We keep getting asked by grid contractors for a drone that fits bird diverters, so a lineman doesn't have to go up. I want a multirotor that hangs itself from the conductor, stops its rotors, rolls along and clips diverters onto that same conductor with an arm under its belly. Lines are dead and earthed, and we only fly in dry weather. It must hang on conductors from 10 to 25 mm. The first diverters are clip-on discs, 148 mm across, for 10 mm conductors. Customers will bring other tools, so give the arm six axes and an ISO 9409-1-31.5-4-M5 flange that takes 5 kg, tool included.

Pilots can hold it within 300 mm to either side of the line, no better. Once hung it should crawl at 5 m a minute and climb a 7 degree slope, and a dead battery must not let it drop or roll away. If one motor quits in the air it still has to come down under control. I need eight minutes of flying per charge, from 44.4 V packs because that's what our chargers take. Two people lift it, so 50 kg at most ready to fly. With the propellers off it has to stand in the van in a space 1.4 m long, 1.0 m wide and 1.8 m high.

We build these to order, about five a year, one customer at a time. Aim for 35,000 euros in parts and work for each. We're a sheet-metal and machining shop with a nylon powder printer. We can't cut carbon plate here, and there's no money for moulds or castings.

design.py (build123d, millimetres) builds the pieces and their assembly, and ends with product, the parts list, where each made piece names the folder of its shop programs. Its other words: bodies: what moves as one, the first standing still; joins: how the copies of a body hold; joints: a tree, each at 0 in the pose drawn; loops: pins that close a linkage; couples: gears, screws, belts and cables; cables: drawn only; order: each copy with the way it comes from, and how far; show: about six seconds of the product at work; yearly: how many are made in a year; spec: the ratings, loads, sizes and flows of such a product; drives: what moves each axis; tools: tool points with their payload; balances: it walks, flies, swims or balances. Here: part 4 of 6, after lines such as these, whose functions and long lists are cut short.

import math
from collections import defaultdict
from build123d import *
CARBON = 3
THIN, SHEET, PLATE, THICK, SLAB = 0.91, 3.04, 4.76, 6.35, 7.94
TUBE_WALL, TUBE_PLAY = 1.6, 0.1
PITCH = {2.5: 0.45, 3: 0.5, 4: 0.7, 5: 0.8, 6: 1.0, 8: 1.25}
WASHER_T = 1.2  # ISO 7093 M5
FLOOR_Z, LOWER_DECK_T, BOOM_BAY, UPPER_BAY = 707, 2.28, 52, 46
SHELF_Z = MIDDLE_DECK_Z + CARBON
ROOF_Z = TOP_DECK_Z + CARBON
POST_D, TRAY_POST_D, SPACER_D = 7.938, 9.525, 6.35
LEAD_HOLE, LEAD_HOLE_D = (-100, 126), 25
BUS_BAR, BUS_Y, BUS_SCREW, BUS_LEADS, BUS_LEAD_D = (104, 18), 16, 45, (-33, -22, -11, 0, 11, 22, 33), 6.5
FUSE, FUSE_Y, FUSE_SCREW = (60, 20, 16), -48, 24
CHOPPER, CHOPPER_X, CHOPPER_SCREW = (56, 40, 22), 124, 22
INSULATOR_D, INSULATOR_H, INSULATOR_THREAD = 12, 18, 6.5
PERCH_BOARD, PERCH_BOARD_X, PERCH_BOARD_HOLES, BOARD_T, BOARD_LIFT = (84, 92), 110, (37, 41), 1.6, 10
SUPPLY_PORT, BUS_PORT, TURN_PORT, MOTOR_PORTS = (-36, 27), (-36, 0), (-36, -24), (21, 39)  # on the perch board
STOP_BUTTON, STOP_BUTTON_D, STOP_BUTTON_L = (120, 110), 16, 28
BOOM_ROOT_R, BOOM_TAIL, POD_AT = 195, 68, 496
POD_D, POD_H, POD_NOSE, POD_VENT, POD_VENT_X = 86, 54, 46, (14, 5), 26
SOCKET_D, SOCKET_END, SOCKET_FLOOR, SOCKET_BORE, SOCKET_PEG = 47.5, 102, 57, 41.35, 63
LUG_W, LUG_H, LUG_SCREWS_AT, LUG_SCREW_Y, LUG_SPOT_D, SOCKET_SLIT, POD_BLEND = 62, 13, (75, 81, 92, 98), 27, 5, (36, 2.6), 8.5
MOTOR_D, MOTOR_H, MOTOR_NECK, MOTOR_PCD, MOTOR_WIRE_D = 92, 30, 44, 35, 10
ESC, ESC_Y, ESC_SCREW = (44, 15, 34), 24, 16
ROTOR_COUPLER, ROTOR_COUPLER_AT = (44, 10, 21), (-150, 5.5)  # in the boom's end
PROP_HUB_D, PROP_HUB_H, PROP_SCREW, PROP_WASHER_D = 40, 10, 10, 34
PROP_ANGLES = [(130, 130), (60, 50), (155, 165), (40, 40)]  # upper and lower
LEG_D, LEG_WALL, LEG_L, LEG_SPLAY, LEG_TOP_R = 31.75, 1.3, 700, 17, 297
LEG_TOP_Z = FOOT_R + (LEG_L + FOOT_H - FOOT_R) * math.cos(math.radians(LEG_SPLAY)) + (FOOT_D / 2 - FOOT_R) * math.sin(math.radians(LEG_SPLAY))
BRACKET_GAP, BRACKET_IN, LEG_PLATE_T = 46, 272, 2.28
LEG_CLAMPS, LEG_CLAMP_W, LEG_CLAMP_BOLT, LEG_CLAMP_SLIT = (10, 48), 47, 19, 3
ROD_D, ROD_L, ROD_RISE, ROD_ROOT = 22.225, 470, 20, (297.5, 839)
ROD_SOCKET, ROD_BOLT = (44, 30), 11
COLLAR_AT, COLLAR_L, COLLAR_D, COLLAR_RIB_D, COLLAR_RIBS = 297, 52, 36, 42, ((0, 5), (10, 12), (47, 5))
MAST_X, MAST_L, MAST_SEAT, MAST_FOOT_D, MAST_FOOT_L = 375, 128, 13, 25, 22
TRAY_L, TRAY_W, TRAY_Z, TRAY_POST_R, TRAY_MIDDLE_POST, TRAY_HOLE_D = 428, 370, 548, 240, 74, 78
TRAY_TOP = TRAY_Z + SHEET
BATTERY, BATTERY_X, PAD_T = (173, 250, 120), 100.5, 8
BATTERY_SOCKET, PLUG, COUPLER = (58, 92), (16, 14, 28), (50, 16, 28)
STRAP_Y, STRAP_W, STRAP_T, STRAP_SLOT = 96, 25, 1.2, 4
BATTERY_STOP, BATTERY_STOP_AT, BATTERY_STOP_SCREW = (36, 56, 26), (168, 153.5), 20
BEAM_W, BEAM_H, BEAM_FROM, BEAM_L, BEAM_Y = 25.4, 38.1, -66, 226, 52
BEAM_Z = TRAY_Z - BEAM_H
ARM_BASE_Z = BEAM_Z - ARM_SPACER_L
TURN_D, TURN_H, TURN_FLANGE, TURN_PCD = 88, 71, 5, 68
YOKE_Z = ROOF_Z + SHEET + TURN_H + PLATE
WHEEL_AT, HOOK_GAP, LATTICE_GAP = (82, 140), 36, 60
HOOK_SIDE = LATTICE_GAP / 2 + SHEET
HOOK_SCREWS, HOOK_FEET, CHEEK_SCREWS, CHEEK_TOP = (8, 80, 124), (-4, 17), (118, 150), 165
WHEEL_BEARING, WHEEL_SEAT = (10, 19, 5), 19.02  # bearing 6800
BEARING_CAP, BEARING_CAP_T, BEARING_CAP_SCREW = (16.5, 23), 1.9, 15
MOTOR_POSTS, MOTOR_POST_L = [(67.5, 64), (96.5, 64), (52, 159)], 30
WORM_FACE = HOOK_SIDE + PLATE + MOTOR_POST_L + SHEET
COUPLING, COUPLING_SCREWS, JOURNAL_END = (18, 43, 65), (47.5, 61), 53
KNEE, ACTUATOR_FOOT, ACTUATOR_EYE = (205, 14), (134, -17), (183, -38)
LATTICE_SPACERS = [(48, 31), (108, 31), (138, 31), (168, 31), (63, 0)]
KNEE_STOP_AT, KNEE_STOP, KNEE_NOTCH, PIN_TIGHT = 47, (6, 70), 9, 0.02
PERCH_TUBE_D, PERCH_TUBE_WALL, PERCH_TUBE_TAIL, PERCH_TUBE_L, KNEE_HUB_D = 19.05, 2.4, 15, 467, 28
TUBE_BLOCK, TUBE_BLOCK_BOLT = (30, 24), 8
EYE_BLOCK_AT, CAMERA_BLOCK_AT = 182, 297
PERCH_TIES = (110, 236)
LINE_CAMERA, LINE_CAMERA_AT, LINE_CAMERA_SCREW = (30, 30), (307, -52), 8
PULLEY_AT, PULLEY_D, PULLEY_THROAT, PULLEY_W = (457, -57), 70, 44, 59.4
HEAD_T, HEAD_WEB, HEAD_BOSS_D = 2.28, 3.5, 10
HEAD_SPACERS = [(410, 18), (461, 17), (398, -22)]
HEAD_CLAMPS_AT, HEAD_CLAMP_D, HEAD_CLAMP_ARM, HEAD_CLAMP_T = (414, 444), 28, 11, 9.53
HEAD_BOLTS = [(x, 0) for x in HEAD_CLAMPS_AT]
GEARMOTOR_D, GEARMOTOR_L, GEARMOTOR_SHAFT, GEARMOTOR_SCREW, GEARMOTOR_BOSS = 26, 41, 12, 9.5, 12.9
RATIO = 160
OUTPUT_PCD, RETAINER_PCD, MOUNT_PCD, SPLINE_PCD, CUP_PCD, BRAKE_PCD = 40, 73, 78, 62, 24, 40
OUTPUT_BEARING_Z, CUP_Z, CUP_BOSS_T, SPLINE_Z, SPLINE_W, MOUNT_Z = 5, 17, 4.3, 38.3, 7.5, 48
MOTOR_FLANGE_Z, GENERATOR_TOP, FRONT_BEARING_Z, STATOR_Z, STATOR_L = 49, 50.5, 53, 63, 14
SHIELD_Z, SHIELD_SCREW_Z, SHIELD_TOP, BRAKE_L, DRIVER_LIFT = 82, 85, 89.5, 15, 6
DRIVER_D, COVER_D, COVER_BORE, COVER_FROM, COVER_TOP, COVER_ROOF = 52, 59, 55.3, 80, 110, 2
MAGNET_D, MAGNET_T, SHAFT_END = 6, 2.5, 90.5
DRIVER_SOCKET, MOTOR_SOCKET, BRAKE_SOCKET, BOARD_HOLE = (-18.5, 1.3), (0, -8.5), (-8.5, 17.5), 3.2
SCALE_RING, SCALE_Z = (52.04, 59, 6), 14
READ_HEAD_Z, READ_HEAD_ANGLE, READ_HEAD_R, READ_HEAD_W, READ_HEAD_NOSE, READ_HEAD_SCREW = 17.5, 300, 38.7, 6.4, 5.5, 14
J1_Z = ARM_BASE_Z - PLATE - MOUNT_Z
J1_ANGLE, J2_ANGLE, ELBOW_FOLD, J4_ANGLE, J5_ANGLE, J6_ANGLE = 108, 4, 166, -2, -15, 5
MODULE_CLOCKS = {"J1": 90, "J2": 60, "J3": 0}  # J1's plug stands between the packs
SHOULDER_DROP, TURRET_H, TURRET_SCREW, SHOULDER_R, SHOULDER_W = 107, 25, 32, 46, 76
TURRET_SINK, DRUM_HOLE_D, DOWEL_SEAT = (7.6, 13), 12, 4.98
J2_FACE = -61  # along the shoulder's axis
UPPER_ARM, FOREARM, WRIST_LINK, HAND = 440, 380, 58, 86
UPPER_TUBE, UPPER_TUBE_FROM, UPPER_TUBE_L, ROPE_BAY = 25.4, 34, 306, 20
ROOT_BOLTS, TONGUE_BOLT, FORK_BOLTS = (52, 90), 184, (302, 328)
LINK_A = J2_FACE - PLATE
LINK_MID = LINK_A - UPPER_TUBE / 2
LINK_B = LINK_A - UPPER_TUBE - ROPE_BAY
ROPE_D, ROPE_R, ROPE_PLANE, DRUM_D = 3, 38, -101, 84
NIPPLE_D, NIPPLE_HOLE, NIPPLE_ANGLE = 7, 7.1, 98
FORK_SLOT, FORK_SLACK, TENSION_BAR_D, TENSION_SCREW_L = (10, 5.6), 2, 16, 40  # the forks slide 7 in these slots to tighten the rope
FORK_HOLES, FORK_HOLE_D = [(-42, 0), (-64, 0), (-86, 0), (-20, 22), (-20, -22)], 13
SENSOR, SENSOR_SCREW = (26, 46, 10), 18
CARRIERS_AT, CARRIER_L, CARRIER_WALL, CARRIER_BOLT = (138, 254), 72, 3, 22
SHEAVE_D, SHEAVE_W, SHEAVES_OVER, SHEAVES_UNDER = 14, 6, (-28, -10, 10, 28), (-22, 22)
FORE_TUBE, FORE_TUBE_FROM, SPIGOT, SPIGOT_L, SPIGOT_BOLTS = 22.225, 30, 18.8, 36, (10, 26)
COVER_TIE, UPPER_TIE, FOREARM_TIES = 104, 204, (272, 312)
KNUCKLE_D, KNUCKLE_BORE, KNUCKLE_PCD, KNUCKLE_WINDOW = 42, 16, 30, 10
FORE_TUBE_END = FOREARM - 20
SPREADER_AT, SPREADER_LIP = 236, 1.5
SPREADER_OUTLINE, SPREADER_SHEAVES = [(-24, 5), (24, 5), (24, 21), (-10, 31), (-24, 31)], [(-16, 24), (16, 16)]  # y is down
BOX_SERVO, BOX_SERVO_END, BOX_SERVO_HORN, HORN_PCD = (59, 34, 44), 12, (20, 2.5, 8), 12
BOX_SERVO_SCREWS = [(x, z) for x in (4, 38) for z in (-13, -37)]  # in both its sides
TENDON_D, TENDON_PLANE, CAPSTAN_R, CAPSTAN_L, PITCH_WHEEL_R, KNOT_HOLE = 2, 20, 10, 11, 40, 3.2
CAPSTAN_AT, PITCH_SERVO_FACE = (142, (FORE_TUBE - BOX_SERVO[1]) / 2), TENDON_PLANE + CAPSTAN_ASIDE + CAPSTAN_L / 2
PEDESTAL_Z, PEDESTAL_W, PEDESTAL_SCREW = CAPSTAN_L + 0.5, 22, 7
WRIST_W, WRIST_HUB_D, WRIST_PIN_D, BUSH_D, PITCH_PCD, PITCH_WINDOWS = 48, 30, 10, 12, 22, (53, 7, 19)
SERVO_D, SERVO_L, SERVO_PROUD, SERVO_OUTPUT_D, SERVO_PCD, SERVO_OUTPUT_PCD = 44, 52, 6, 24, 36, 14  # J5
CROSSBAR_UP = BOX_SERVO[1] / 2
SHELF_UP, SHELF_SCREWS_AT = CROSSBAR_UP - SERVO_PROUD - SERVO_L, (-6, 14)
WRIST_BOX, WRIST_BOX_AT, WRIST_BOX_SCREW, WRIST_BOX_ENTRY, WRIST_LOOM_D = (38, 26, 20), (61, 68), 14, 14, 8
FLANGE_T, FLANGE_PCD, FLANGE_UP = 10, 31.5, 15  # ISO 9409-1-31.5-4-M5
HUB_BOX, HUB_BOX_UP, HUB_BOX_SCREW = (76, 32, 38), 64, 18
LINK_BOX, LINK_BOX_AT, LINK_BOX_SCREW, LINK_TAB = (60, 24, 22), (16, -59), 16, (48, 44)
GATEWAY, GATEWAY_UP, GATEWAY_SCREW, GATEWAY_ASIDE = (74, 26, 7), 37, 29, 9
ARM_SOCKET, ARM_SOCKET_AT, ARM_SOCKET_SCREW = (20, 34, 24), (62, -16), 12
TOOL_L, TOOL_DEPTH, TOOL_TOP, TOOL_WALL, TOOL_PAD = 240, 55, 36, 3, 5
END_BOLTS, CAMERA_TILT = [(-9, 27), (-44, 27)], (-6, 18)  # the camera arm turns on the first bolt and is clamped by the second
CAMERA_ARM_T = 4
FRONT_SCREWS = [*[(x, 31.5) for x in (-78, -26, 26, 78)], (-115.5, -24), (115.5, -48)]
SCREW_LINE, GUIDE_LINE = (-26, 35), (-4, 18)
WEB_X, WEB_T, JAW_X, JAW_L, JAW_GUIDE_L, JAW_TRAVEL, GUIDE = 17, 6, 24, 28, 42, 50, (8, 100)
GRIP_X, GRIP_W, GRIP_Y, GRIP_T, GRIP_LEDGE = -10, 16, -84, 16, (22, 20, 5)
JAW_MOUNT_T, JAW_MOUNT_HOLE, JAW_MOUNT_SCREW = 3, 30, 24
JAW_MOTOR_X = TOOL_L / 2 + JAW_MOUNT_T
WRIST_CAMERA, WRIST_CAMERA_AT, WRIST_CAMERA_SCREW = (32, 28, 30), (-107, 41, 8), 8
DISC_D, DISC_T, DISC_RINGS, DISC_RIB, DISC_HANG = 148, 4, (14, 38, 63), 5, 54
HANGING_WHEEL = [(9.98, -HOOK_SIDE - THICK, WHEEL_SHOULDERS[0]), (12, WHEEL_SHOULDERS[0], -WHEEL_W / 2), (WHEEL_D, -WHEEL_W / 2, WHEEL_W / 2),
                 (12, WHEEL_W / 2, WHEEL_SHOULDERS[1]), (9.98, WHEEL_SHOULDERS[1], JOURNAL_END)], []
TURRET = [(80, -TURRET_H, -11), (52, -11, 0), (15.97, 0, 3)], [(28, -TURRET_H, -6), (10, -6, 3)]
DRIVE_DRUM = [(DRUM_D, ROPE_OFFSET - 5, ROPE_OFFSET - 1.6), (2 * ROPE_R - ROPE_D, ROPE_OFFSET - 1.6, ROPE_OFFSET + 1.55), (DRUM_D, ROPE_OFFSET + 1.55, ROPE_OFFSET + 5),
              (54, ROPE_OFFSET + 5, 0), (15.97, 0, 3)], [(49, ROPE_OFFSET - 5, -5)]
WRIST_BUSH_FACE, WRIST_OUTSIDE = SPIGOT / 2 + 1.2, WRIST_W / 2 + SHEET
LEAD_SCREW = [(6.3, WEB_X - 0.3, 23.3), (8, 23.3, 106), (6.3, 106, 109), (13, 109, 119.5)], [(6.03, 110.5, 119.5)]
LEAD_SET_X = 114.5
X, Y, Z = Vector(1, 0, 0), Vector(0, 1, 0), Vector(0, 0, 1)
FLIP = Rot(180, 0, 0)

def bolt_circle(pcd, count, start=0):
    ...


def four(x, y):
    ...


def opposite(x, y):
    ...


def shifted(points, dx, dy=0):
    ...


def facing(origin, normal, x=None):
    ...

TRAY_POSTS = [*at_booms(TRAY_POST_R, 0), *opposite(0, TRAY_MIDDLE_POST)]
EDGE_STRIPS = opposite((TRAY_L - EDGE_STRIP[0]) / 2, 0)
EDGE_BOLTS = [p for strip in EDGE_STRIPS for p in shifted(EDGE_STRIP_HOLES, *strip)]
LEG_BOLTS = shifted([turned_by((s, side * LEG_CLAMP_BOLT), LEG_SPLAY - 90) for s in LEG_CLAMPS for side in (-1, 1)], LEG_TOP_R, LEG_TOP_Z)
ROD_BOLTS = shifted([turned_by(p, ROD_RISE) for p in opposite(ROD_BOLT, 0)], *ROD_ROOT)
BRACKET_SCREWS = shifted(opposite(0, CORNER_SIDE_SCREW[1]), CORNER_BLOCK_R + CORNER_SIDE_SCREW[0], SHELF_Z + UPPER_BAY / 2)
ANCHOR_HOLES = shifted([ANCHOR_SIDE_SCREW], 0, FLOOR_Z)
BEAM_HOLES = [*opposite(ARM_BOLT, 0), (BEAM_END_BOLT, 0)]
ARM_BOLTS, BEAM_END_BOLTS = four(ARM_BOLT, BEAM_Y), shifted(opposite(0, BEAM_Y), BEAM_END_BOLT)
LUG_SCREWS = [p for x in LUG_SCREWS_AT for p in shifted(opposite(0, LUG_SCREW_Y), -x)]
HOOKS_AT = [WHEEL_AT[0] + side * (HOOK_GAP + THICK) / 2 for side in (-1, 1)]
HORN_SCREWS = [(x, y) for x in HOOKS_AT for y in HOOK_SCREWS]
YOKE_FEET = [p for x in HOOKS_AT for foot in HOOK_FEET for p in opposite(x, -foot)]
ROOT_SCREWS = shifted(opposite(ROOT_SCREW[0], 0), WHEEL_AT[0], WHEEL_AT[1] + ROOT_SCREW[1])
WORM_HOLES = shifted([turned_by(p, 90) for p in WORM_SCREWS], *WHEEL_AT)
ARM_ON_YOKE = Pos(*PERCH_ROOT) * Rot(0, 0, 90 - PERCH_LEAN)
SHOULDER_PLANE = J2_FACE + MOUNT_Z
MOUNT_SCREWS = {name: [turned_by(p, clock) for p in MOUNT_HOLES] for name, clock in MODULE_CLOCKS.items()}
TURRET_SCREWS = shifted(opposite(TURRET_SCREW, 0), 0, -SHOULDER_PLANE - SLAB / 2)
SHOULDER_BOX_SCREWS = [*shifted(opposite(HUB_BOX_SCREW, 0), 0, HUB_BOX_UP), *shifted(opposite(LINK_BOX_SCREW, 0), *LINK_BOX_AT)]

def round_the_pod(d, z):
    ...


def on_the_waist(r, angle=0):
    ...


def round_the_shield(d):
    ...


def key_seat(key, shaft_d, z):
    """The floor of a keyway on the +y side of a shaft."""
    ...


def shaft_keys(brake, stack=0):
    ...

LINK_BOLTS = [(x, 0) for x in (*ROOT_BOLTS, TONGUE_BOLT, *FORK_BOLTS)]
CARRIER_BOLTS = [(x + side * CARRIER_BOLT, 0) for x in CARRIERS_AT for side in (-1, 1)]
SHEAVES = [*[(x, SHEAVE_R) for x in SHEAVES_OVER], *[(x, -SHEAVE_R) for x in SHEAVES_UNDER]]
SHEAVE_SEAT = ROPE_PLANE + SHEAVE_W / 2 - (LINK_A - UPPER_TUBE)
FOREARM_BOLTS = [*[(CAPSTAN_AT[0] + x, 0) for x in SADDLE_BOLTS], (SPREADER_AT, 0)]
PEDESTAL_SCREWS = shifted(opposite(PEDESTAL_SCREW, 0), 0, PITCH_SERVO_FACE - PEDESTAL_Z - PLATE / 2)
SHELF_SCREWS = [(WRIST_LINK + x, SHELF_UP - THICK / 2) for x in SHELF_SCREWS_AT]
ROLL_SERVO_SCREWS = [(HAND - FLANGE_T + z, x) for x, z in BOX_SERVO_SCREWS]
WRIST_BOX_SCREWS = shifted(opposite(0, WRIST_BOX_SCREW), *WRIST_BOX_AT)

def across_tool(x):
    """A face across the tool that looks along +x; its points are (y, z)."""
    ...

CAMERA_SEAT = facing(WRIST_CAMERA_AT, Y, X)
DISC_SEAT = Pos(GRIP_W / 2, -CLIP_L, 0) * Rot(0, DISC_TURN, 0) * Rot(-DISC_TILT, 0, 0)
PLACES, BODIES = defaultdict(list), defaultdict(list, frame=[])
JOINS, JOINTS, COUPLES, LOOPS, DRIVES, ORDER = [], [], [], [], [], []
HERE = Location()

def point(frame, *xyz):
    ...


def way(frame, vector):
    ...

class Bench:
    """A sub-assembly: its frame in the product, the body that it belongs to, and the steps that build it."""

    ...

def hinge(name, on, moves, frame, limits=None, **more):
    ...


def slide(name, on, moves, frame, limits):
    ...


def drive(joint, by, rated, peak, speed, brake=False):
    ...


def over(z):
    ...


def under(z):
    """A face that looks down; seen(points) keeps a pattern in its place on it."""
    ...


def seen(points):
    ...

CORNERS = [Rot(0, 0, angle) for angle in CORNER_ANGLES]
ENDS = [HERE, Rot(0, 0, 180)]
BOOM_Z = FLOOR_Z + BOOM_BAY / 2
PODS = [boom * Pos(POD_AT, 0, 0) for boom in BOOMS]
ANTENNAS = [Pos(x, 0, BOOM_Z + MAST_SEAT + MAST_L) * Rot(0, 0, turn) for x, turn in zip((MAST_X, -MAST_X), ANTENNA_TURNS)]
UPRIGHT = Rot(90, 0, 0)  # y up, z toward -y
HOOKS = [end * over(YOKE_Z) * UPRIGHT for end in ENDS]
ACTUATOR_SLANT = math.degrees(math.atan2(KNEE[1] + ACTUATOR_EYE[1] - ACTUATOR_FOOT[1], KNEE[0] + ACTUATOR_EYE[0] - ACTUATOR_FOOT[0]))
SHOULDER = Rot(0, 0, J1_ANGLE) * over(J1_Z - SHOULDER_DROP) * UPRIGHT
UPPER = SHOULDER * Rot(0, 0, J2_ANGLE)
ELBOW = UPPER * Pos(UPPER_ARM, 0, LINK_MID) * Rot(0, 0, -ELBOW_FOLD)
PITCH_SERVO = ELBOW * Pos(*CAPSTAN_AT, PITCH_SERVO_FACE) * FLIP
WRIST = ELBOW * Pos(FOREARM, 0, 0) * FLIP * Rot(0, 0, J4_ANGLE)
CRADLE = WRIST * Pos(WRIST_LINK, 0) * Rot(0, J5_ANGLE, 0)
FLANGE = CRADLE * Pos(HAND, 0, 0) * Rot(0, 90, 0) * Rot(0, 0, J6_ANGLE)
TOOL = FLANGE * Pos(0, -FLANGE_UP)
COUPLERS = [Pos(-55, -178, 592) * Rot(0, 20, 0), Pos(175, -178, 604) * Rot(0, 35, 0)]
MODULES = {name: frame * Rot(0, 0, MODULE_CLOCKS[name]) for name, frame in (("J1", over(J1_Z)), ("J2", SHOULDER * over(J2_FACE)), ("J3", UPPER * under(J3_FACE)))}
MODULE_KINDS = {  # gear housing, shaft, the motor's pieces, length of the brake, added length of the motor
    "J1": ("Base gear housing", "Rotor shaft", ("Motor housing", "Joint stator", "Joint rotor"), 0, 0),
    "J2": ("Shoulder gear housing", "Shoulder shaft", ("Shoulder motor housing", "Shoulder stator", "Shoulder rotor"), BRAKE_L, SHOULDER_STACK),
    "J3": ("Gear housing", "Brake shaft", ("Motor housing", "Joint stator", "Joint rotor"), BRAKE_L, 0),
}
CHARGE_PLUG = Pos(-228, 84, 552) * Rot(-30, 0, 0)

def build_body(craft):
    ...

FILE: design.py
def build_leg(craft, k):
    leg = Bench(f"leg {k + 1}", CORNERS[k] * UPRIGHT, "frame")
    side, outside = BRACKET_GAP / 2, BRACKET_GAP / 2 + LEG_PLATE_T
    down = Pos(LEG_TOP_R, LEG_TOP_Z) * Rot(0, 0, LEG_SPLAY - 90)
    along = Vector(way(down, X))
    rod = Pos(*ROD_ROOT) * Rot(0, 0, ROD_RISE)
    leg.put("Leg plate", over(-outside))
    clamps = leg.step([leg.place("Leg clamp", down * Pos(s - SLAB / 2, 0) * Rot(0, 90, 0)) for s in LEG_CLAMPS], Z)
    tube = leg.put("Leg", down, along)
    JOINS.extend([clamp, tube, "clamp"] for clamp in clamps)
    leg.put("Rod socket", rod)
    leg.put("Guide rod", rod * Pos(-ROD_SOCKET[0] / 2, 0), Vector(way(rod, X)))
    leg.put("Leg plate", over(side))
    leg.bolts(3, 60, over(outside), [*LEG_BOLTS, *ROD_BOLTS], 2 * outside)
    if k == 2:
        JOINS.append([leg.put("Leg collar", down * facing((COLLAR_AT, 0, 0), X), along, LEG_L - COLLAR_AT + 10), tube, "glue"])
    JOINS.append([leg.put("Red foot" if k > 1 else "Black foot", down * facing((LEG_L, 0, 0), -X), along), tube, "glue"])
    craft.fit(leg, Vector(way(CORNERS[k], X)), POD_AT)
    for d, points in ((4, BRACKET_SCREWS), (5, ANCHOR_HOLES)):
        craft.screws("Button", d, 10, leg.frame * over(outside), points)
        craft.screws("Button", d, 10, leg.frame * under(-outside), seen(points))


def rotor_faces(k):
    """Name, side of the pod, angle as it stands, and hand of a pod's two rotors."""
    upper, lower = ("Left", "Right") if k % 2 else ("Right", "Left")
    return [(f"upper rotor {k + 1}", HERE, PROP_ANGLES[k][0], upper), (f"lower rotor {k + 1}", FLIP, -PROP_ANGLES[k][1], lower)]


def build_pod(craft, k):
    pod = Bench(f"pod {k + 1}", PODS[k], "frame")
    ring = pod.put("Motor pod")
    JOINS.append([pod.put("Status lamp", side=X), ring, "glue"])
    for name, face, angle, _ in rotor_faces(k):
        plate = Bench(f"{name} plate", pod.frame * face * over(POD_H / 2), "frame")
        plate.put("Motor plate")
        plate.put("Motor controller", Pos(0, ESC_Y) * under(-SLAB))
        plate.screws("Button", 3, 14, Pos(0, ESC_Y), opposite(ESC_SCREW, 0))
        stator, bell = plate.place("Motor stator"), plate.place("Motor bell", Rot(0, 0, angle), name)
        plate.step([stator, bell, plate.place("Motor magnet ring", body=name)], Z)
        plate.screws("Button", 4, 14, under(-SLAB), bolt_circle(MOTOR_PCD, 4, 45))
        pod.fit(plate, Vector(way(face, Z)))
        for wall in round_the_pod(POD_D, (POD_H - SLAB) / 2):
            pod.screws("Countersunk", 3, 10, face * wall)
        hinge(name, "frame", name, plate.frame * face)  # both axes point up
        drive(name, [stator, bell], 3, 5, 31200)
    outward = Vector(way(pod.frame, X))
    craft.step([craft.place("Rotor coupler", pod.frame * face * Pos(*ROTOR_COUPLER_AT)) for face in (HERE, FLIP)], outward, 140)
    craft.fit(pod, outward)
    for face in (HERE, FLIP):
        craft.screws("Button", 3, 6, pod.frame * face * Pos(-SOCKET_PEG, 0, SOCKET_D / 2))
    craft.screws("Cap", 2.5, 12, pod.frame * over(LUG_H / 2), LUG_SCREWS)
    JOINS.append([ring, f"Boom-{k + 1}", "clamp"])


def build_pulley_head(side, frame):
    half, outside = LATTICE_GAP / 2, LATTICE_GAP / 2 + HEAD_T
    head = Bench(f"{side} head", frame, f"{side} perch tube")
    head.put("Head plate", over(-outside))
    head.put_all("Red spacer", over(-half), HEAD_SPACERS)
    head.put("Cross post", Pos(*PULLEY_AT, -half))
    head.put("Pulley", Pos(*PULLEY_AT), travel=70, body=f"{side} pulley")
    head.put("Head plate", over(half))
    for d, points in ((3, HEAD_SPACERS), (4, [PULLEY_AT])):
        head.screws("Button", d, 10, over(outside), points)
        head.screws("Button", d, 10, under(-outside), seen(points))
    return head


def build_perch_tube(side, frame):
    body, half = f"{side} perch tube", TUBE_BLOCK[1] / 2
    tube = Bench(body, frame, body)
    pipe = tube.put("Camera tube" if side == "left" else "Perch tube", Pos(-PERCH_TUBE_TAIL, 0))
    tube.put("Knee hub", side=-X)
    for x, plate in [(EYE_BLOCK_AT, "Eye plate"), (CAMERA_BLOCK_AT, "Camera plate")][:2 if side == "left" else 1]:
        tube.put("Tube block", Pos(x, 0), X, PERCH_TUBE_L - x + 10)
        tube.put(plate, over(-half - CARBON), -Z)
        tube.put(plate, over(half))
        tube.bolts(3, 35, Pos(x, 0, half + CARBON), opposite(TUBE_BLOCK_BOLT, 0), 2 * (half + CARBON))
    if side == "left":
        tube.put("Line camera", Pos(*LINE_CAMERA_AT), -Y)
        for face in (over(half + CARBON), under(-half - CARBON)):
            tube.screws("Button", 3, 10, Pos(*LINE_CAMERA_AT) * face, opposite(LINE_CAMERA_SCREW, 0))
        for x in PERCH_TIES:
            tube.tie("Perch cable tie", Pos(x, 0) * FLIP, pipe)
    tube.step([tube.place("Head clamp", Pos(x, 0) * Rot(0, 90, 0)) for x in HEAD_CLAMPS_AT], X)
    tube.fit(build_pulley_head(side, frame), X, 80)
    tube.bolts(4, 70, over(LATTICE_GAP / 2 + HEAD_T), HEAD_BOLTS, LATTICE_GAP + 2 * HEAD_T)
    return tube, pipe


def build_perch_arm(side, frame):
    body, half = "yoke", LATTICE_GAP / 2
    arm = Bench(f"{side} perch arm", frame, body)
    arm.put("Lattice plate", over(-half - SHEET))
    arm.put_all("Red spacer", over(-half), LATTICE_SPACERS, 70)
    arm.put_all("Cross post", ARM_ON_YOKE.inverse() * over(-half), ROOT_SCREWS, 70)
    arm.put("Lattice plate", over(half))
    arm.screws("Button", 3, 10, over(half + SHEET), LATTICE_SPACERS)
    arm.screws("Button", 3, 10, under(-half - SHEET), seen(LATTICE_SPACERS))
    tube, pipe = build_perch_tube(side, frame * Pos(*KNEE))
    arm.fit(tube, X, 100)
    arm.bolts(6, 75, over(half + SHEET), [KNEE], LATTICE_GAP + 2 * SHEET)

    barrel, rod = f"{side} actuator", f"{side} actuator rod"
    foot = Pos(*ACTUATOR_FOOT) * Rot(0, 0, ACTUATOR_SLANT)
    eye = Pos(*KNEE) * Pos(*ACTUATOR_EYE) * Rot(0, 0, ACTUATOR_SLANT)
    parts = arm.step([arm.place("Actuator gearbox", foot, barrel), arm.place("Actuator barrel", foot, barrel), arm.place("Actuator rod", eye, rod)], -Y)
    arm.step([arm.place("Spacer M4x20", foot * over(z)) for z in (-half, half - 20)], -Y)
    arm.bolts(4, 75, foot * over(half + SHEET), [(0, 0)], LATTICE_GAP + 2 * SHEET)
    arm.body, inner = tube.body, TUBE_BLOCK[1] / 2
    arm.step([arm.place("Spacer M4x5", eye * over(z)) for z in (-inner, inner - 5)], -Y)
    arm.bolts(4, 40, eye * over(inner + CARBON), [(0, 0)], 2 * (inner + CARBON))
    JOINS.append([arm.put("Knee stop pin", Pos(*KNEE) * Pos(KNEE_STOP_AT, 0, -KNEE_STOP[1] / 2), travel=80), pipe, "press"])

    hinge(f"{side} knee", body, tube.body, tube.frame, [-83, 0])
    hinge(f"{side} pulley", tube.body, f"{side} pulley", tube.frame * Pos(*PULLEY_AT))
    hinge(f"{side} actuator pivot", body, barrel, frame * foot, [-80, 0])
    slide(f"{side} fold", barrel, rod, frame * eye, [-88, 0])
    LOOPS.append({"between": [rod, tube.body], "at": point(frame * eye), "axis": way(frame, Z)})
    drive(f"{side} fold", parts[1:], 300, 500, 5)  # its screw locks itself
    return arm


def bearing_plate(side, frame, piece, where, outside):
    """A horn or cheek with its wheel bearing and cap; gives the bench and the bearing's inner ring."""
    bench = Bench(f"{side} {piece.lower()}", frame, "yoke")
    plate, seat = bench.put(piece, where), Pos(*WHEEL_AT) * outside
    inner, outer = bench.bearing("Bearing 6800", seat * over(-WHEEL_BEARING[2]), Vector(way(seat, Z)), f"{side} wheel", "yoke")
    JOINS.append([outer, plate, "glue"])
    bench.put("Bearing cap", seat)
    bench.screws("Button", 3, 6, seat * over(BEARING_CAP_T), opposite(0, BEARING_CAP_SCREW))
    return bench, inner


def build_hook(side, frame):
    """The craft hangs by the wheel in this hook; the perch arm stands on top."""
    spin, axis = f"{side} wheel", Pos(*WHEEL_AT)
    front, back = over(HOOK_SIDE + PLATE), under(-HOOK_SIDE - THICK)
    hook, near_ring = bearing_plate(side, frame, "Yoke horn", over(HOOK_SIDE), front)
    hook.put_all("Motor post", front, MOTOR_POSTS)
    hook.screws("Button", 3, 12, under(HOOK_SIDE), seen(MOTOR_POSTS))
    hook.step([hook.place("Hook plate", facing((x + THICK / 2, 0, 0), -X, Z)) for x in HOOKS_AT], -Z)
    hook.screws("Button", 3, 10, front, HORN_SCREWS)
    wheel = hook.put("Hanging wheel", axis, -Z, 110, spin)
    cheek, far_ring = bearing_plate(side, frame, "Hook cheek", over(-HOOK_SIDE - THICK), back)
    hook.fit(cheek, -Z)
    JOINS.extend([ring, wheel, "glue"] for ring in (near_ring, far_ring))
    for sense, x in zip((-1, 1), HOOKS_AT):
        hook.screws("Button", 3, 12, facing((x + sense * THICK / 2, 0, -HOOK_SIDE - THICK / 2), X * sense, Y), [(y, 0) for y in CHEEK_SCREWS])
    hook.fit(build_perch_arm(side, frame * ARM_ON_YOKE), Y)
    hook.screws("Button", 4, 16, front, ROOT_SCREWS)
    hook.screws("Button", 4, 16, back, seen(ROOT_SCREWS))
    hook.put("Wheel coupling", axis, body=spin)

    mount = Bench(f"{side} wheel motor", frame, "yoke")
    mount.put("Worm motor plate", over(WORM_FACE - SHEET))
    case = axis * Rot(0, 0, 90) * under(WORM_FACE)
    motor = [mount.place("Worm gear motor", case), mount.place("Worm gear motor shaft", axis * under(WORM_FACE), spin)]
    mount.step([*motor, mount.place("Worm gear motor encoder", case)], Z)
    mount.put_all("Washer M3", under(WORM_FACE - SHEET), seen(WORM_HOLES))
    mount.screws("Button", 3, 8, under(WORM_FACE - SHEET - 0.5), seen(WORM_HOLES))
    hook.fit(mount, Z)
    hook.screws("Button", 3, 10, over(WORM_FACE), MOTOR_POSTS)
    for z, shaft in zip(COUPLING_SCREWS, (HANGING_WHEEL[0][-1][0] / 2, 2.5)):  # on the journal, and on the motor's flat
        hook.screws("Set", 3, 4, axis * facing((shaft + 4, 0, z), X), body=spin)
    hinge(spin, "yoke", spin, frame * axis)
    drive(spin, motor, 0.5, 1, 480)
    return hook


def build_perch(craft):
    yoke = Bench("perch", HERE, "yoke")
    yoke.put("Yoke base", over(YOKE_Z - PLATE))
    for side, frame in zip(("right", "left"), HOOKS):
        yoke.fit(build_hook(side, frame), Z)
    yoke.screws("Button", 4, 14, under(YOKE_Z - PLATE), seen(YOKE_FEET))
    craft.fit(yoke, Z)
    craft.screws("Button", 5, 10, over(YOKE_Z), bolt_circle(TURN_PCD, 4, 45), "yoke")


def build_joint(name, on, moves):
    """One joint module; gives its bench, the motor's two parts, and the reducer's input and output."""
    frame, spin = MODULES[name], f"{name} rotor"
    housing_piece, shaft_piece, (can_piece, stator_piece, rotor_piece), brake, stack = MODULE_KINDS[name]
    keys = [key_seat(*key) for key in shaft_keys(brake, stack)]
    rotor = Bench(f"{name} rotor shaft", frame, spin)
    shaft = rotor.put(shaft_piece)
    magnets = rotor.put(rotor_piece, over(STATOR_Z))
    motor = Bench(f"{name} motor", frame, on)
    can = motor.put(can_piece)
    front = motor.bearing("Bearing 6801", over(FRONT_BEARING_Z), Z, spin, on, 50)
    stator = motor.put(stator_piece, over(STATOR_Z))
    motor.fit(rotor, Z)
    end = Bench(f"{name} shield", frame * over(stack), on)
    shield = end.put("Brake shield" if brake else "Bearing shield")
    rear = end.bearing("Bearing 688", over(SHIELD_Z), -Z, spin, on)
    motor.fit(end, Z)
    motor.put("Key 3x3x8", keys[0], [Y * 3, Z * -20], body=spin)
    generator = motor.put("Wave generator", over(SPLINE_Z), -Z, body=spin)
    motor.put("Large washer M3", under(SPLINE_Z), body=spin)
    motor.screws("Button", 3, 8, under(SPLINE_Z - 1), body=spin)

    clock = Rot(0, 0, J1_ANGLE - MODULE_CLOCKS[name] if name == "J1" else 0)
    output = Bench(f"{name} output", frame * clock, moves)
    output.put("Output flange")
    output.bearing("Output bearing", over(OUTPUT_BEARING_Z), Z, moves, on)
    seat = output.put("Cup seat")
    encoder = name != "J3"  # the elbow has its own sensor
    if encoder:
        JOINS.append([output.put("Scale ring", over(SCALE_Z)), seat, "glue"])

    joint = Bench(f"{name} module", frame, on)
    joint.put(housing_piece)
    joint.fit(output, -Z)
    joint.put("Bearing retainer", under(OUTPUT_BEARING_Z))
    joint.screws("Countersunk", 3, 10, under(OUTPUT_BEARING_Z - SHEET), bolt_circle(RETAINER_PCD, 6))
    if encoder:
        joint.put("Read head", side=Vector(way(on_the_waist(READ_HEAD_R), Z)), travel=20)
        for side in (-1, 1):
            joint.screws("Cap", 2.5, 8, on_the_waist(READ_HEAD_R, side * READ_HEAD_SCREW))
    cup = joint.put("Flexspline", clock * over(CUP_Z), body=moves)
    joint.screws("Cap", 5, 20, clock * over(CUP_Z + CUP_BOSS_T), bolt_circle(CUP_PCD, 8), moves)  # at 9 kN each they hold 130 N m
    joint.put("Circular spline", over(SPLINE_Z))
    joint.fit(motor, Z)
    joint.screws("Cap", 3, 16, over(MOTOR_FLANGE_Z), bolt_circle(SPLINE_PCD, 12, 15))
    if brake:
        joint.put("Key 2x2x6", keys[1], body=spin)
        joint.unit([("Brake body", on), ("Brake disc", spin)], over(SHIELD_TOP + stack), Z)
    tail = over(stack + brake)
    magnet = joint.put("Encoder magnet", tail * over(SHAFT_END), body=spin)
    joint.put_all("Spacer M3x6", tail * over(SHIELD_TOP), bolt_circle(BRAKE_PCD, 3, 90))
    joint.put("Driver board", tail * over(SHIELD_TOP + DRIVER_LIFT))
    joint.screws("Cap", 3, 30 if brake else 12, tail * over(SHIELD_TOP + DRIVER_LIFT + BOARD_T), bolt_circle(BRAKE_PCD, 3, 90))
    cover = joint.put("Brake cover" if brake else "Joint cover", over(stack))
    for face in round_the_shield(COVER_D):
        joint.screws("Button", 3, 10, over(stack) * face)
    boot = joint.put("Plug boot", tail * Pos(*DRIVER_SOCKET, COVER_TOP))
    JOINS.extend([[magnets, shaft, "glue"], [stator, can, "glue"], [magnet, shaft, "glue"], [front[0], shaft, "press"], [rear[1], shield, "glue"], [boot, cover, "press"]])
    return joint, [stator, magnets], [generator, cup]


def gear_joint(name, output, joint, reducer):
    hinge(f"{name} rotor", joint.body, f"{name} rotor", joint.frame)
    COUPLES.append({"follows": f"{name} rotor", "drive": output, "ratio": -RATIO, "between": reducer, "unit": True})


def build_tool():
    tool = Bench("tool", TOOL, "tool")
    frame = tool.put("Tool frame")
    screw_axis = facing((0, *SCREW_LINE), X, -Y)
    jaw = Bench("jaw", TOOL, "jaw")
    jaw.put("Tool jaw")
    nut = jaw.put("Jaw nut", facing((JAW_X + JAW_L / 2 - 3.4, *SCREW_LINE), X, Z), Z)
    tool.fit(jaw, -Y, 150)
    guide = tool.put("Guide pin", facing((TOOL_L / 2 - GUIDE[1], *GUIDE_LINE), X), travel=110)
    screw = tool.put("Lead screw", screw_axis, travel=110, body="lead screw")
    thrust = screw_axis * under(LEAD_SCREW[0][0][1])  # the screw pulls on this washer, not on the motor
    tool.put("Large washer M4", thrust, Z, body="lead screw")
    tool.put("Cap screw M4x8", thrust * over(1), travel=80, body="lead screw")
    power = Bench("jaw drive", TOOL * screw_axis, "tool")
    mount = power.put("Jaw motor mount", over(TOOL_L / 2))
    motor = power.unit([("Jaw motor", "tool"), ("Jaw motor shaft", "lead screw")], under(JAW_MOTOR_X), Z)
    power.screws("Cap", 2.5, 8, under(TOOL_L / 2), opposite(GEARMOTOR_SCREW, 0))
    tool.fit(power, X)
    tool.put_all("Tapping screw 2.9x13", screw_axis * over(JAW_MOTOR_X), opposite(JAW_MOUNT_SCREW, 0))
    tool.screws("Set", 3, 4, screw_axis * facing((6.5, 0, LEAD_SET_X), X), body="lead screw")
    can = tool.put("Shield can", screw_axis * over(JAW_MOTOR_X))
    JOINS.extend([[guide, frame, "glue"], [can, mount, "glue"]])  # the can in silicone, which peels off
    eye = Bench("wrist camera", TOOL, "tool")
    eye.put("Camera arm")
    eye.put("Wrist camera", CAMERA_SEAT)
    eye.screws("Button", 3, 8, CAMERA_SEAT * under(-TOOL_WALL), opposite(WRIST_CAMERA_SCREW, 0))
    tool.fit(eye, -X)
    tool.bolts(4, 14, across_tool(-TOOL_L / 2 - CAMERA_ARM_T) * FLIP, seen(END_BOLTS), TOOL_WALL + CAMERA_ARM_T)
    hinge("jaw screw", "tool", "lead screw", TOOL * screw_axis, [-360 * JAW_TRAVEL / PITCH[8], 0])
    slide("jaw", "tool", "jaw", TOOL * Pos(JAW_X, *GUIDE_LINE), [0, JAW_TRAVEL])
    COUPLES.append({"follows": "jaw", "drive": "jaw screw", "ratio": -PITCH[8] / 360, "between": [nut, screw]})
    drive("jaw screw", motor, 1, 2, 600)  # 880 N at the jaw at peak torque; the screw locks itself
    return tool


def build_wrist():
    """All that the tendon pitches; gives its bench and the pitch wheel."""
    wrist = Bench("wrist", WRIST, "wrist yoke")
    shelf, yaw = facing((WRIST_LINK, SHELF_UP - THICK, 0), Y, X), facing((WRIST_LINK, CROSSBAR_UP, 0), Y, X)
    wrist.put("Wrist shelf", shelf)
    actuator = wrist.step([wrist.place("Wrist servo case", yaw), wrist.place("Wrist servo output", yaw * Rot(0, 0, J5_ANGLE), "wrist cradle")], Y)
    wrist.screws("Button", 3, 12, shelf * FLIP, bolt_circle(SERVO_PCD, 4))
    wrist.put("Wrist cheek", over(-WRIST_OUTSIDE), -Z)
    wheel = wrist.put("Pitch wheel", FLIP, -X)
    wrist.screws("Button", 3, 10, under(-WRIST_OUTSIDE), [*bolt_circle(PITCH_PCD, 4, 45), *seen(SHELF_SCREWS)])
    wrist.put("Wrist cheek", over(WRIST_W / 2))
    wrist.put("Wrist sleeve", side=-X)
    wrist.screws("Button", 3, 10, over(WRIST_OUTSIDE), SHELF_SCREWS)
    hinge("J5", "wrist yoke", "wrist cradle", WRIST * yaw, [-90 - J5_ANGLE, 90 - J5_ANGLE])
    drive("J5", actuator, 7, 12, 60, True)

    hand = Bench("crossbar", CRADLE, "wrist cradle")
    bar, roll = facing((0, CROSSBAR_UP, 0), Y, X), facing((HAND - FLANGE_T, 0, 0), X, -Z)
    flange = roll * Rot(0, 0, J6_ANGLE) * over(FLANGE_T)
    hand.put("Wrist crossbar", bar)
    servo = hand.step([hand.place("Box servo case", roll), hand.place("Box servo horn", roll * Rot(0, 0, J6_ANGLE), "tool")], -Y)
    hand.put("Wrist junction box", bar * Pos(*WRIST_BOX_AT) * Rot(0, 0, 90) * FLIP)
    hand.screws("Button", 3, 10, bar * over(PLATE), ROLL_SERVO_SCREWS + WRIST_BOX_SCREWS)
    face = Bench("tool flange", FLANGE, "tool")
    plate = face.put("Tool flange")
    JOINS.append([face.put("Dowel pin", Pos(0, FLANGE_PCD / 2, -8)), plate, "press"])
    hand.fit(face, X)
    hand.screws("Cap", 2.5, 8, flange * over(-6), bolt_circle(HORN_PCD, 4, 45), "tool")
    hinge("J6", "wrist cradle", "tool", CRADLE * roll, [-170 - J6_ANGLE, 170 - J6_ANGLE])
    drive("J6", servo, 2.5, 9, 180)
    wrist.fit(hand, Y)
    wrist.screws("Cap", 3, 12, yaw * Rot(0, 0, J5_ANGLE) * over(PLATE), bolt_circle(SERVO_OUTPUT_PCD, 4, 45), "wrist cradle")
    return wrist, wheel

def build_forearm():
    arm = Bench("forearm", ELBOW, "forearm")
    drum = arm.put("Elbow drum", over(-LINK_MID))
    arm.put("Elbow knuckle")
    arm.screws("Cap", 4, 30, under(ROPE_PLANE - 5 - LINK_MID), bolt_circle(KNUCKLE_PCD, 4, 45))
    JOINS.append([arm.put("Encoder magnet", under(LINK_B - 6 - LINK_MID)), drum, "glue"])
    tube = arm.put("Forearm tube", Pos(FORE_TUBE_FROM, 0), X)
    for x in FOREARM_TIES:
        arm.tie("Forearm cable tie", Pos(x, 0) * FLIP, tube)
    below = facing((0, FORE_TUBE / 2, 0), Y, X)
    end = Bench("wrist knuckle", ELBOW * Pos(FOREARM, 0) * Rot(0, 0, 180), "forearm")
    knuckle = end.put("Wrist knuckle")
    JOINS.extend([end.put("Flanged bush", face * over(SPIGOT / 2)), knuckle, "press"] for face in (HERE, FLIP))
    arm.fit(end, X)
    arm.bolts(4, 30, below, [(x, 0) for s in SPIGOT_BOLTS for x in (FORE_TUBE_FROM + s, FORE_TUBE_END - s)], FORE_TUBE)
    arm.put_all("Forearm sleeve", below * over(TUBE_WALL - FORE_TUBE), FOREARM_BOLTS)

    spreader = Bench("spreader", ELBOW * Pos(SPREADER_AT, 0), "forearm")
    spreader.put("Spreader")
    spreader.put_all("Sheave", over(TENDON_PLANE - SHEAVE_W / 2), SPREADER_SHEAVES)
    spreader.bolts(3, 40, over(TENDON_PLANE + SHEAVE_W / 2), SPREADER_SHEAVES, TENDON_PLANE + (SHEAVE_W + FORE_TUBE) / 2 + SPREADER_LIP)
    arm.fit(spreader, Y)
    arm.bolts(4, 35, below * over(4), FOREARM_BOLTS[2:], FORE_TUBE + 4)

    winch = Bench("pitch servo", PITCH_SERVO, "forearm")
    servo = winch.unit([("Box servo case", "forearm"), ("Box servo horn", "capstan")], HERE, Z)
    capstan = winch.put("Capstan", body="capstan")
    winch.screws("Countersunk", 2.5, 16, over(CAPSTAN_L), bolt_circle(HORN_PCD, 4, 45), "capstan")
    support = Bench("capstan support", PITCH_SERVO * over(PEDESTAL_Z), "forearm")
    pedestal = support.put("Capstan pedestal")
    JOINS.append([support.bearing("Bearing 695", HERE, -Z, "capstan", "forearm")[1], pedestal, "glue"])
    winch.fit(support, Z)
    saddle = facing((0, -BOX_SERVO[1] / 2 - SHEET, PITCH_SERVO_FACE), Y, X)
    winch.put("Servo saddle", saddle, -Y)
    winch.screws("Button", 3, 10, saddle * FLIP, [(x, z - PITCH_SERVO_FACE) for x, z in BOX_SERVO_SCREWS])
    winch.screws("Cap", 2.5, 8, saddle * FLIP, seen(PEDESTAL_SCREWS))
    arm.fit(winch, Y)
    arm.bolts(4, 35, below * over(SHEET), FOREARM_BOLTS[:2], FORE_TUBE + SHEET)

    wrist, wheel = build_wrist()
    arm.fit(wrist, X)
    arm.frame, arm.body = WRIST, "wrist yoke"
    arm.put("Wrist pin", FLIP)
    arm.put("Large washer M5", over(WRIST_OUTSIDE))
    arm.screws("Button", 5, 10, over(WRIST_OUTSIDE + WASHER_T))
    arm.frame, arm.body = ELBOW, "forearm"
    tendon = arm.place("Wrist tendon", over(TENDON_PLANE))
    arm.steps.append({"put": [tendon], "in_place": "wound"})
    hinge("J4", "forearm", "wrist yoke", WRIST, [-100 - J4_ANGLE, 100 - J4_ANGLE])
    hinge("capstan", "forearm", "capstan", PITCH_SERVO)
    COUPLES.append({"follows": "capstan", "drive": "J4", "between": [capstan, wheel], "belt": tendon})
    drive("J4", servo, 9.5, 20, 45)  # 2.5 N m x 4 x 0.95; the servo's current limit keeps the tendon under 500 N
    return arm, drum


def build_upper_arm(arm):
    """Builds on the J2 output: root plates, tube, elbow and rope drive."""
    arm.frame, arm.body = UPPER, "upper arm"
    arm.put("Inner root plate", over(LINK_A), -Z)
    arm.screws("Cap", 4, 16, under(LINK_A), bolt_circle(OUTPUT_PCD, 12, J2_ANGLE))

    link = Bench("upper link", UPPER, "upper arm")
    tube = link.put("Upper tube", Pos(UPPER_TUBE_FROM, 0, LINK_MID))
    link.tie("Upper arm cable tie", Pos(UPPER_TIE, 0, LINK_MID), tube)
    link.put_all("Upper tube sleeve", under(LINK_A - TUBE_WALL), LINK_BOLTS + CARRIER_BOLTS)
    forks, races = [], []
    for name, face in (("inner", over(LINK_A)), ("outer", under(LINK_B))):
        fork = Bench(f"{name} elbow fork", UPPER * Pos(UPPER_ARM, 0) * face, "upper arm")
        plate = fork.put("Elbow fork")
        inner, outer = fork.bearing("Bearing 6901", HERE, -Z, "forearm", "upper arm")
        JOINS.append([outer, plate, "glue"])
        forks.append(fork)
        races.append(inner)
    hinge("J3", "upper arm", "forearm", ELBOW, [0, ELBOW_FOLD])
    forearm, elbow_drum = build_forearm()
    JOINS.extend([race, elbow_drum, "press"] for race in races)
    bolts = [(x, 0) for x in FORK_BOLTS]
    link.fit(forks[0], Z)
    bar = Pos(UPPER_ARM + FORK_HOLES[2][0], 0)
    link.put("Tension bar", bar, -Z)
    jack = Bench("tension screw", UPPER, "upper arm")
    jack.put("Tension screw", facing((FORK_BOLTS[1] + POST_D / 2 + TENSION_SCREW_L, 0, LINK_MID), X))
    jack.put("Jam nut", bar * facing((TENSION_BAR_D / 2, 0, LINK_MID), X), -X, TENSION_SCREW_L)
    link.fit(jack, X, TENSION_SCREW_L)
    link.fit(forearm, [Z * -6.5, Y * -120])
    for x in CARRIERS_AT:
        seat = Pos(x, 0, LINK_A - UPPER_TUBE)
        link.put("Sheave carrier", seat, -Z)
        link.bolts(3, 35, seat * under(-CARRIER_WALL), opposite(CARRIER_BOLT, 0), UPPER_TUBE + CARRIER_WALL)
        link.put_all("Sheave", seat * under(SHEAVE_SEAT), seen(SHEAVES))
        link.put_all("Tapping screw 2.9x13", seat * under(SHEAVE_SEAT - SHEAVE_W), seen(SHEAVES))
    link.put_all("Spacer M5x20", under(LINK_A - UPPER_TUBE), bolts)
    link.put("Cable eye", over(LINK_A - UPPER_TUBE), -Z)
    link.fit(forks[1], -Z)
    link.put_all("Large washer M5", under(LINK_B - SLAB), bolts)  # washers bridge the forks' slots
    link.screws("Cap", 5, 75, under(LINK_B - SLAB - WASHER_T), bolts)
    link.put_all("Large washer M5", over(LINK_A + SLAB), bolts, 14)
    link.put_all("Lock nut M5", over(LINK_A + SLAB + WASHER_T), bolts, 14)
    sensor = Pos(UPPER_ARM, 0) * under(LINK_B - SLAB)
    link.put("Elbow sensor", sensor)
    link.screws("Cap", 3, 16, sensor * over(SENSOR[2]), opposite(0, SENSOR_SCREW))
    arm.fit(link, -Z)

    joint, motor, reducer = build_joint("J3", "upper arm", "drive drum")
    joint.tie("Cover cable tie", facing((0, 0, COVER_TIE), Y, Z), f"Brake cover-{len(PLACES['Brake cover'])}")
    joint.put("Outer root plate", over(OUTPUT_BEARING_Z - SHEET - PLATE), -Z)
    joint.screws("Cap", 3, 16, under(OUTPUT_BEARING_Z - SHEET - PLATE), bolt_circle(RETAINER_PCD, 6, 30))
    drum = joint.put("Drive drum", side=-Z, body="drive drum")
    joint.screws("Cap", 4, 16, under(DRIVE_DRUM[1][0][2]), bolt_circle(OUTPUT_PCD, 6), "drive drum")
    bolts = [(x, 0) for x in (*ROOT_BOLTS, TONGUE_BOLT)]
    arm.put_all("Spacer M5x20", under(LINK_A - UPPER_TUBE), bolts)
    arm.fit(joint, -Z)
    arm.bolts(5, 65, over(J2_FACE), bolts, UPPER_TUBE + ROPE_BAY + 2 * PLATE)
    for x, angle, body in ((0, NIPPLE_ANGLE, "drive drum"), (UPPER_ARM, NIPPLE_ANGLE + 180, "forearm")):  # the nipples come swaged on the rope
        seat = Pos(x, 0, ROPE_PLANE) * Rot(0, 0, angle)
        arm.put("Rope nipple", seat * facing((ROPE_R, 0, 0), Y, X), Vector(way(seat, X)), 20, body)
    rope = arm.place("Elbow rope", over(ROPE_PLANE))
    arm.steps.append({"put": [rope], "in_place": "wound"})
    hinge("drive drum", "upper arm", "drive drum", joint.frame)
    COUPLES.append({"follows": "drive drum", "drive": "J3", "between": [drum, elbow_drum], "belt": rope})
    gear_joint("J3", "drive drum", joint, reducer)
    drive("J3", motor, 38, 60, 60, True)  # the driver keeps the rope under a third of its breaking load


def build_manipulator(craft):
    arm = Bench("manipulator", HERE, "frame")
    arm.put("Arm base", over(ARM_BASE_Z - PLATE))
    joint, motor, reducer = build_joint("J1", "frame", "shoulder")
    arm.fit(joint, -Z)
    arm.put("Arm socket", Pos(*ARM_SOCKET_AT) * under(ARM_BASE_Z - PLATE))
    arm.screws("Cap", 4, 12, over(ARM_BASE_Z), [*MOUNT_SCREWS["J1"], *shifted(opposite(0, ARM_SOCKET_SCREW), *ARM_SOCKET_AT)])
    hinge("J1", "frame", "shoulder", joint.frame, [90 - J1_ANGLE - 170, 90 - J1_ANGLE + 170])
    gear_joint("J1", "J1", joint, reducer)
    drive("J1", motor, 40, 92, 60)

    turret = Bench("shoulder bracket", Rot(0, 0, J1_ANGLE) * over(J1_Z), "shoulder")
    turret.put("Turret")
    turret.put("Shoulder plate", over(-SHOULDER_DROP) * UPRIGHT * over(SHOULDER_PLANE), -Z)
    turret.screws("Cap", 5, 25, over(TURRET[0][0][2]), TURRET_SCREWS)
    arm.fit(turret, -Z)
    arm.screws("Cap", 4, 20, turret.frame * under(TURRET_SINK[1] - TURRET_H), bolt_circle(OUTPUT_PCD, 6), "shoulder")

    arm.frame, arm.body = SHOULDER, "shoulder"
    joint, motor, reducer = build_joint("J2", "shoulder", "upper arm")
    arm.fit(joint, -Z, 130)
    arm.unit([("Arm hub", "shoulder"), ("Arm hub socket", "shoulder")], Pos(0, HUB_BOX_UP) * under(SHOULDER_PLANE), -Z)
    arm.screws("Cap", 4, 16, over(SHOULDER_PLANE + SLAB), MOUNT_SCREWS["J2"])
    arm.put("Camera link", Pos(*LINK_BOX_AT) * under(SHOULDER_PLANE))
    arm.screws("Button", 4, 14, over(SHOULDER_PLANE + SLAB), SHOULDER_BOX_SCREWS)
    edge = facing((-SHOULDER_R, GATEWAY_UP, SHOULDER_PLANE + SLAB / 2), -X, Y)
    arm.put("Servo gateway", edge)
    arm.screws("Button", 3, 12, edge * over(GATEWAY[2]), opposite(GATEWAY_SCREW, 0))
    hinge("J2", "shoulder", "upper arm", joint.frame, [-205 - J2_ANGLE, 35 - J2_ANGLE])
    gear_joint("J2", "J2", joint, reducer)
    drive("J2", motor, 64, 110, 45, True)  # 0.6 N m x 160 x 0.7 gives 67; the reducer's average torque is the limit
    build_upper_arm(arm)

    arm.frame, arm.body = TOOL, "tool"
    arm.fit(build_tool(), Z)
    arm.screws("Cap", 5, 12, Pos(0, FLANGE_UP, TOOL_PAD), bolt_circle(FLANGE_PCD, 4, 45))
    arm.put("Tool front", over(TOOL_DEPTH - TOOL_WALL))
    arm.put_all("Tapping screw 2.9x13", over(TOOL_DEPTH), FRONT_SCREWS)
    craft.put_all("Spacer M5x10", under(BEAM_Z), ARM_BOLTS)
    craft.fit(arm, -Z)
    craft.bolts(5, 65, over(TRAY_TOP), ARM_BOLTS, TRAY_TOP - ARM_BASE_Z + PLATE)


def build_tray(craft):
    tray = Bench("tray", HERE, "frame")
    plate = tray.panel("Battery tray", TRAY_Z, "Grommet", [(0, LEAD_HOLE[1])])
    for name, y in (("near", -BEAM_Y), ("far", BEAM_Y)):
        beam = Bench(f"{name} beam", Pos(0, y, BEAM_Z), "frame")
        beam.put("Tray beam", over(BEAM_H / 2))
        beam.put_all("Beam sleeve", over(TUBE_WALL), BEAM_HOLES, BEAM_H + 5)
        tray.fit(beam, -Z)
    tray.bolts(5, 50, over(TRAY_TOP), BEAM_END_BOLTS, SHEET + BEAM_H)
    tray.put_all("Edge strip", under(TRAY_Z), EDGE_STRIPS)
    tray.bolts(3, 12, under(TRAY_Z - CARBON), EDGE_BOLTS, CARBON + SHEET)
    JOINS.extend([pad, plate, "glue"] for pad in tray.put_all("Battery pad", over(TRAY_TOP), four(BATTERY_X, STRAP_Y - 8)))
    craft.fit(tray, -Z)
    craft.screws("Button", 5, 12, under(TRAY_Z), TRAY_POSTS)


def build_last(craft):
    """Batteries, antennas, propellers, and the diverter that the tool carries."""
    for x, y in four(*BATTERY_STOP_AT):
        outward = Y * math.copysign(1, y)
        craft.put("Battery stop", Pos(x, y, TRAY_TOP), outward)
        craft.bolts(4, 14, Pos(x, y) * under(TRAY_Z), opposite(0, BATTERY_STOP_SCREW), SHEET + 4, [Z * 28, outward * 100])
    for x in (-BATTERY_X, BATTERY_X):
        seat = Pos(x, 0, TRAY_TOP + PAD_T)
        battery = craft.put("Battery", seat, [Z * (BATTERY_STOP[2] - PAD_T + 0.5), Y * -340])
        JOINS.append([craft.put("Battery plug", seat * Pos(BATTERY_SOCKET[0], 6 - (BATTERY[1] + PLUG[1]) / 2, BATTERY_SOCKET[1]), -Y), battery, "press"])  # sprung contacts
    straps = [craft.place("Battery strap", Pos(*p, TRAY_Z)) for p in four(BATTERY_X, STRAP_Y)]
    craft.steps.append({"put": straps, "in_place": "threaded"})
    JOINS.extend([strap, "Battery tray-1", "tie"] for strap in straps)  # drawn tight in cam buckles
    craft.step([craft.place("Power coupler", where) for where in COUPLERS], -Y)  # these and the charge plug hang on their leads
    craft.put("Battery plug", CHARGE_PLUG, -X)
    for end, antenna in zip(ENDS, ANTENNAS):
        foot = end * Pos(MAST_X, 0, BOOM_Z)
        craft.put("Mast foot", foot, Vector(way(end, X)))
        craft.put("Antenna mast", foot * over(MAST_SEAT))
        craft.screws("Cap", 4, 35, foot * under(-MAST_SEAT))
        craft.put("Antenna", antenna)
    for k in range(4):
        for name, face, angle, hand in rotor_faces(k):
            hub = PODS[k] * face * over(POD_H / 2 + MOTOR_H) * Rot(0, 0, angle)
            cambered_side_up = hub * over(PROP_HUB_H / 2) * face * over(-PROP_HUB_H / 2)
            craft.put(f"{hand} propeller", cambered_side_up, Vector(way(hub, Z)), 20, name)
            craft.put("Propeller plate", hub * over(PROP_HUB_H), body=name)
            craft.screws("Cap", 4, 20, hub * over(PROP_HUB_H + SHEET), opposite(PROP_SCREW, 0), name)
    grip = TOOL * Pos(GRIP_X, GRIP_Y, SCREW_LINE[1])
    craft.step([craft.place("Diverter clip", grip, "tool"), craft.place("Diverter disc", grip * DISC_SEAT * Pos(0, -DISC_HANG), "tool")], Vector(way(TOOL, Z)))


CRAFT = Bench("craft", HERE, "frame")
build_body(CRAFT)
build_tray(CRAFT)
build_manipulator(CRAFT)
for corner_number in range(4):
    build_leg(CRAFT, corner_number)
    build_pod(CRAFT, corner_number)
build_perch(CRAFT)
build_last(CRAFT)


# ---------------------------------------------------------------- cables

CABLES = []
RED_LEAD, BLACK_LEAD, WHITE_LEAD, BLUE_LEAD = "#d8323c rubber", "black rubber", "white rubber", "#1f78c8 rubber"


def on(body, frame, *points):
    return [[body, point(frame, *p)] for p in points]


def fixed(*points):
    return on("frame", HERE, *points)


def cable(d, finish, *runs):
    """A cable through the points of its runs; at each it heads midway between the directions of the legs that meet there."""
    stations = [station for run in runs for station in run]
    places = [Vector(place) for _, place in stations]
    legs = [(b - a).normalized() for a, b in zip(places, places[1:])]
    headings = [way(HERE, (a + b).normalized()) for a, b in zip([legs[0], *legs], [*legs, legs[-1]])]
    CABLES.append({"d": d, "finish": finish, "through": [[*station, heading] for station, heading in zip(stations, headings)]})


def port(x, y):
    """Out of a socket of the perch board."""
    return on("frame", Pos(PERCH_BOARD_X + x, y, SHELF_Z + BOARD_LIFT + BOARD_T), (0, 0, 5), (0, 0, 13))


POLES = ((RED_LEAD, -1), (BLACK_LEAD, 1))


def from_bus(pole, hole, toward):
    """Out of a hole of the plus (-1) or minus (1) bar, and over toward a side of the bay."""
    x, y, z = BUS_LEADS[hole], pole * BUS_Y, FLOOR_Z + INSULATOR_H + SHEET
    return fixed((x, y, z - 1), (x, y + 2 * toward, z + 10), (x, y + 18 * toward, z + 22 + 3 * pole))


def wire_power():
    near = [(-112, -178, 622), (-132, -178, 657), (-135, -179, 700), (-118, -162, 728), (-72, -112, 738), (-22, -62, 745)]
    far = [(146, -178, 648), (138, -166, 682), (108, -134, 692), (100, -126, 706), (84, -112, 724), (24, -64, 745)]
    for x, coupler, hole, rise in zip((-BATTERY_X, BATTERY_X), COUPLERS, (2, 4), (near, far)):
        plug = Pos(x + BATTERY_SOCKET[0], 6 - BATTERY[1] / 2 - PLUG[1], TRAY_TOP + PAD_T + BATTERY_SOCKET[1])
        for finish, pole in POLES:
            z = -5 * pole
            cable(8, BLACK_LEAD, on("frame", plug, (0, 0, z), (10, -26, z - 4)), on("frame", coupler, (50, 4, 34 + z), (46, 0, 4 - z), (COUPLER[0] / 2, 0, -z)))
            cable(8, finish, on("frame", coupler, (-COUPLER[0] / 2, 0, -z)), on("frame", Pos(3.6 * pole, 2 * pole), *rise), from_bus(pole, hole, -1)[::-1])
    fuses = Pos(0, FUSE_Y, FLOOR_Z + FUSE[2])
    cable(4, RED_LEAD, from_bus(-1, 3, -1), on("frame", fuses, (10, 2, 12), (12, 0, 0)))
    for x, d, run in ((-12, 4, [(-24, -110, 726), (-29, -145, 730)]), (10, 3, [(20, -112, 724), (26, -145, 733)]), (22, 3, [(66, -118, 728), (86, -133, 734), (94, -145, 733)])):
        cable(d, RED_LEAD, on("frame", fuses * Pos(x, -FUSE[1] / 2, -FUSE[2] / 2), (0, 0, 0), (0, -14, 1)), fixed(*run))  # from its own fuse to each converter
    cable(4, BLACK_LEAD, from_bus(1, 3, -1), fixed((-19, -90, 738), (-23, -145, 730)))
    for x in (8, 78):
        cable(3, BLACK_LEAD, fixed((x - 16, -145, 739), (x, -130, 745), (x + 17, -145, 739)))
    for finish, pole in POLES:
        to_charger = on("frame", fuses, (-20, 0, 0), (-21, 0, 12)) + fixed((-26, -34, 750), (-28, 0, 754), (-28, 40, 754)) if pole < 0 else from_bus(1, 3, 1)
        cable(4, finish, to_charger, on("frame", Pos(0, 2.5 * pole), (-40, 84, 742), (-88, 116, 724), (-100, 126, 706), (-116, 126, 690), (-200, 112, 686),
                                                  (-226, 108, 640), (-228, 126, 590), (-228, 112, 574)), on("frame", CHARGE_PLUG, (0, 2.5 * pole, PLUG[2] / 2)))
    cable(6, BLACK_LEAD, fixed((-44, -145, 722), (-52, -100, 716), (-68, -30, 714), (-68, 30, 714), (-30, 90, 716), (10, 118, 728), (14, 145, 730)))  # 24 V to the contactor
    cable(4, BLACK_LEAD, fixed((52, -145, 720), (58, -100, 713), (68, -30, 712), (66, 50, 712), (-10, 92, 712), (-40, 122, 720), (-44, 145, 722)))  # 12 V to the video link
    cable(4, BLACK_LEAD, fixed((40, -145, 728), (24, -110, 736), (0, -96, 760), (-24, -82, 778), (-84, -66, 780), (-92, -45, 780)))  # 12 V to the computer
    cable(3, BLACK_LEAD, fixed((104, -145, 740), (80, -118, 746), (22, -98, 746), (8, -88, 760), (8, -60, 780), (8, -22, 782)))  # 5 V to the autopilot
    cable(6, BLACK_LEAD, fixed((38, 145, 732), (30, 112, 738), (8, 94, 760), (24, 70, 786), (58, 42, 800)), port(*SUPPLY_PORT)[::-1])  # 24 V to the perch board
    cable(3, RED_LEAD, fixed((*STOP_BUTTON, ROOF_Z - STOP_BUTTON_L), (108, 108, 772), (24, 102, 772), (8, 102, 760), (18, 122, 742), (26, 145, 738)))
    cable(3, RED_LEAD, fixed((STOP_BUTTON[0], STOP_BUTTON[1] - 4, ROOF_Z - STOP_BUTTON_L), (112, 92, 775), (60, 72, 782), (36, 44, 788), (34, 22, 788)))  # the rotors' enable line
    cable(5, BLACK_LEAD, fixed((46, 145, 720), (56, 104, 716), (76, 44, 717), (80, 14, 718), (CHOPPER_X - CHOPPER[0] / 2, 0, 718)))  # switched 24 V to the chopper
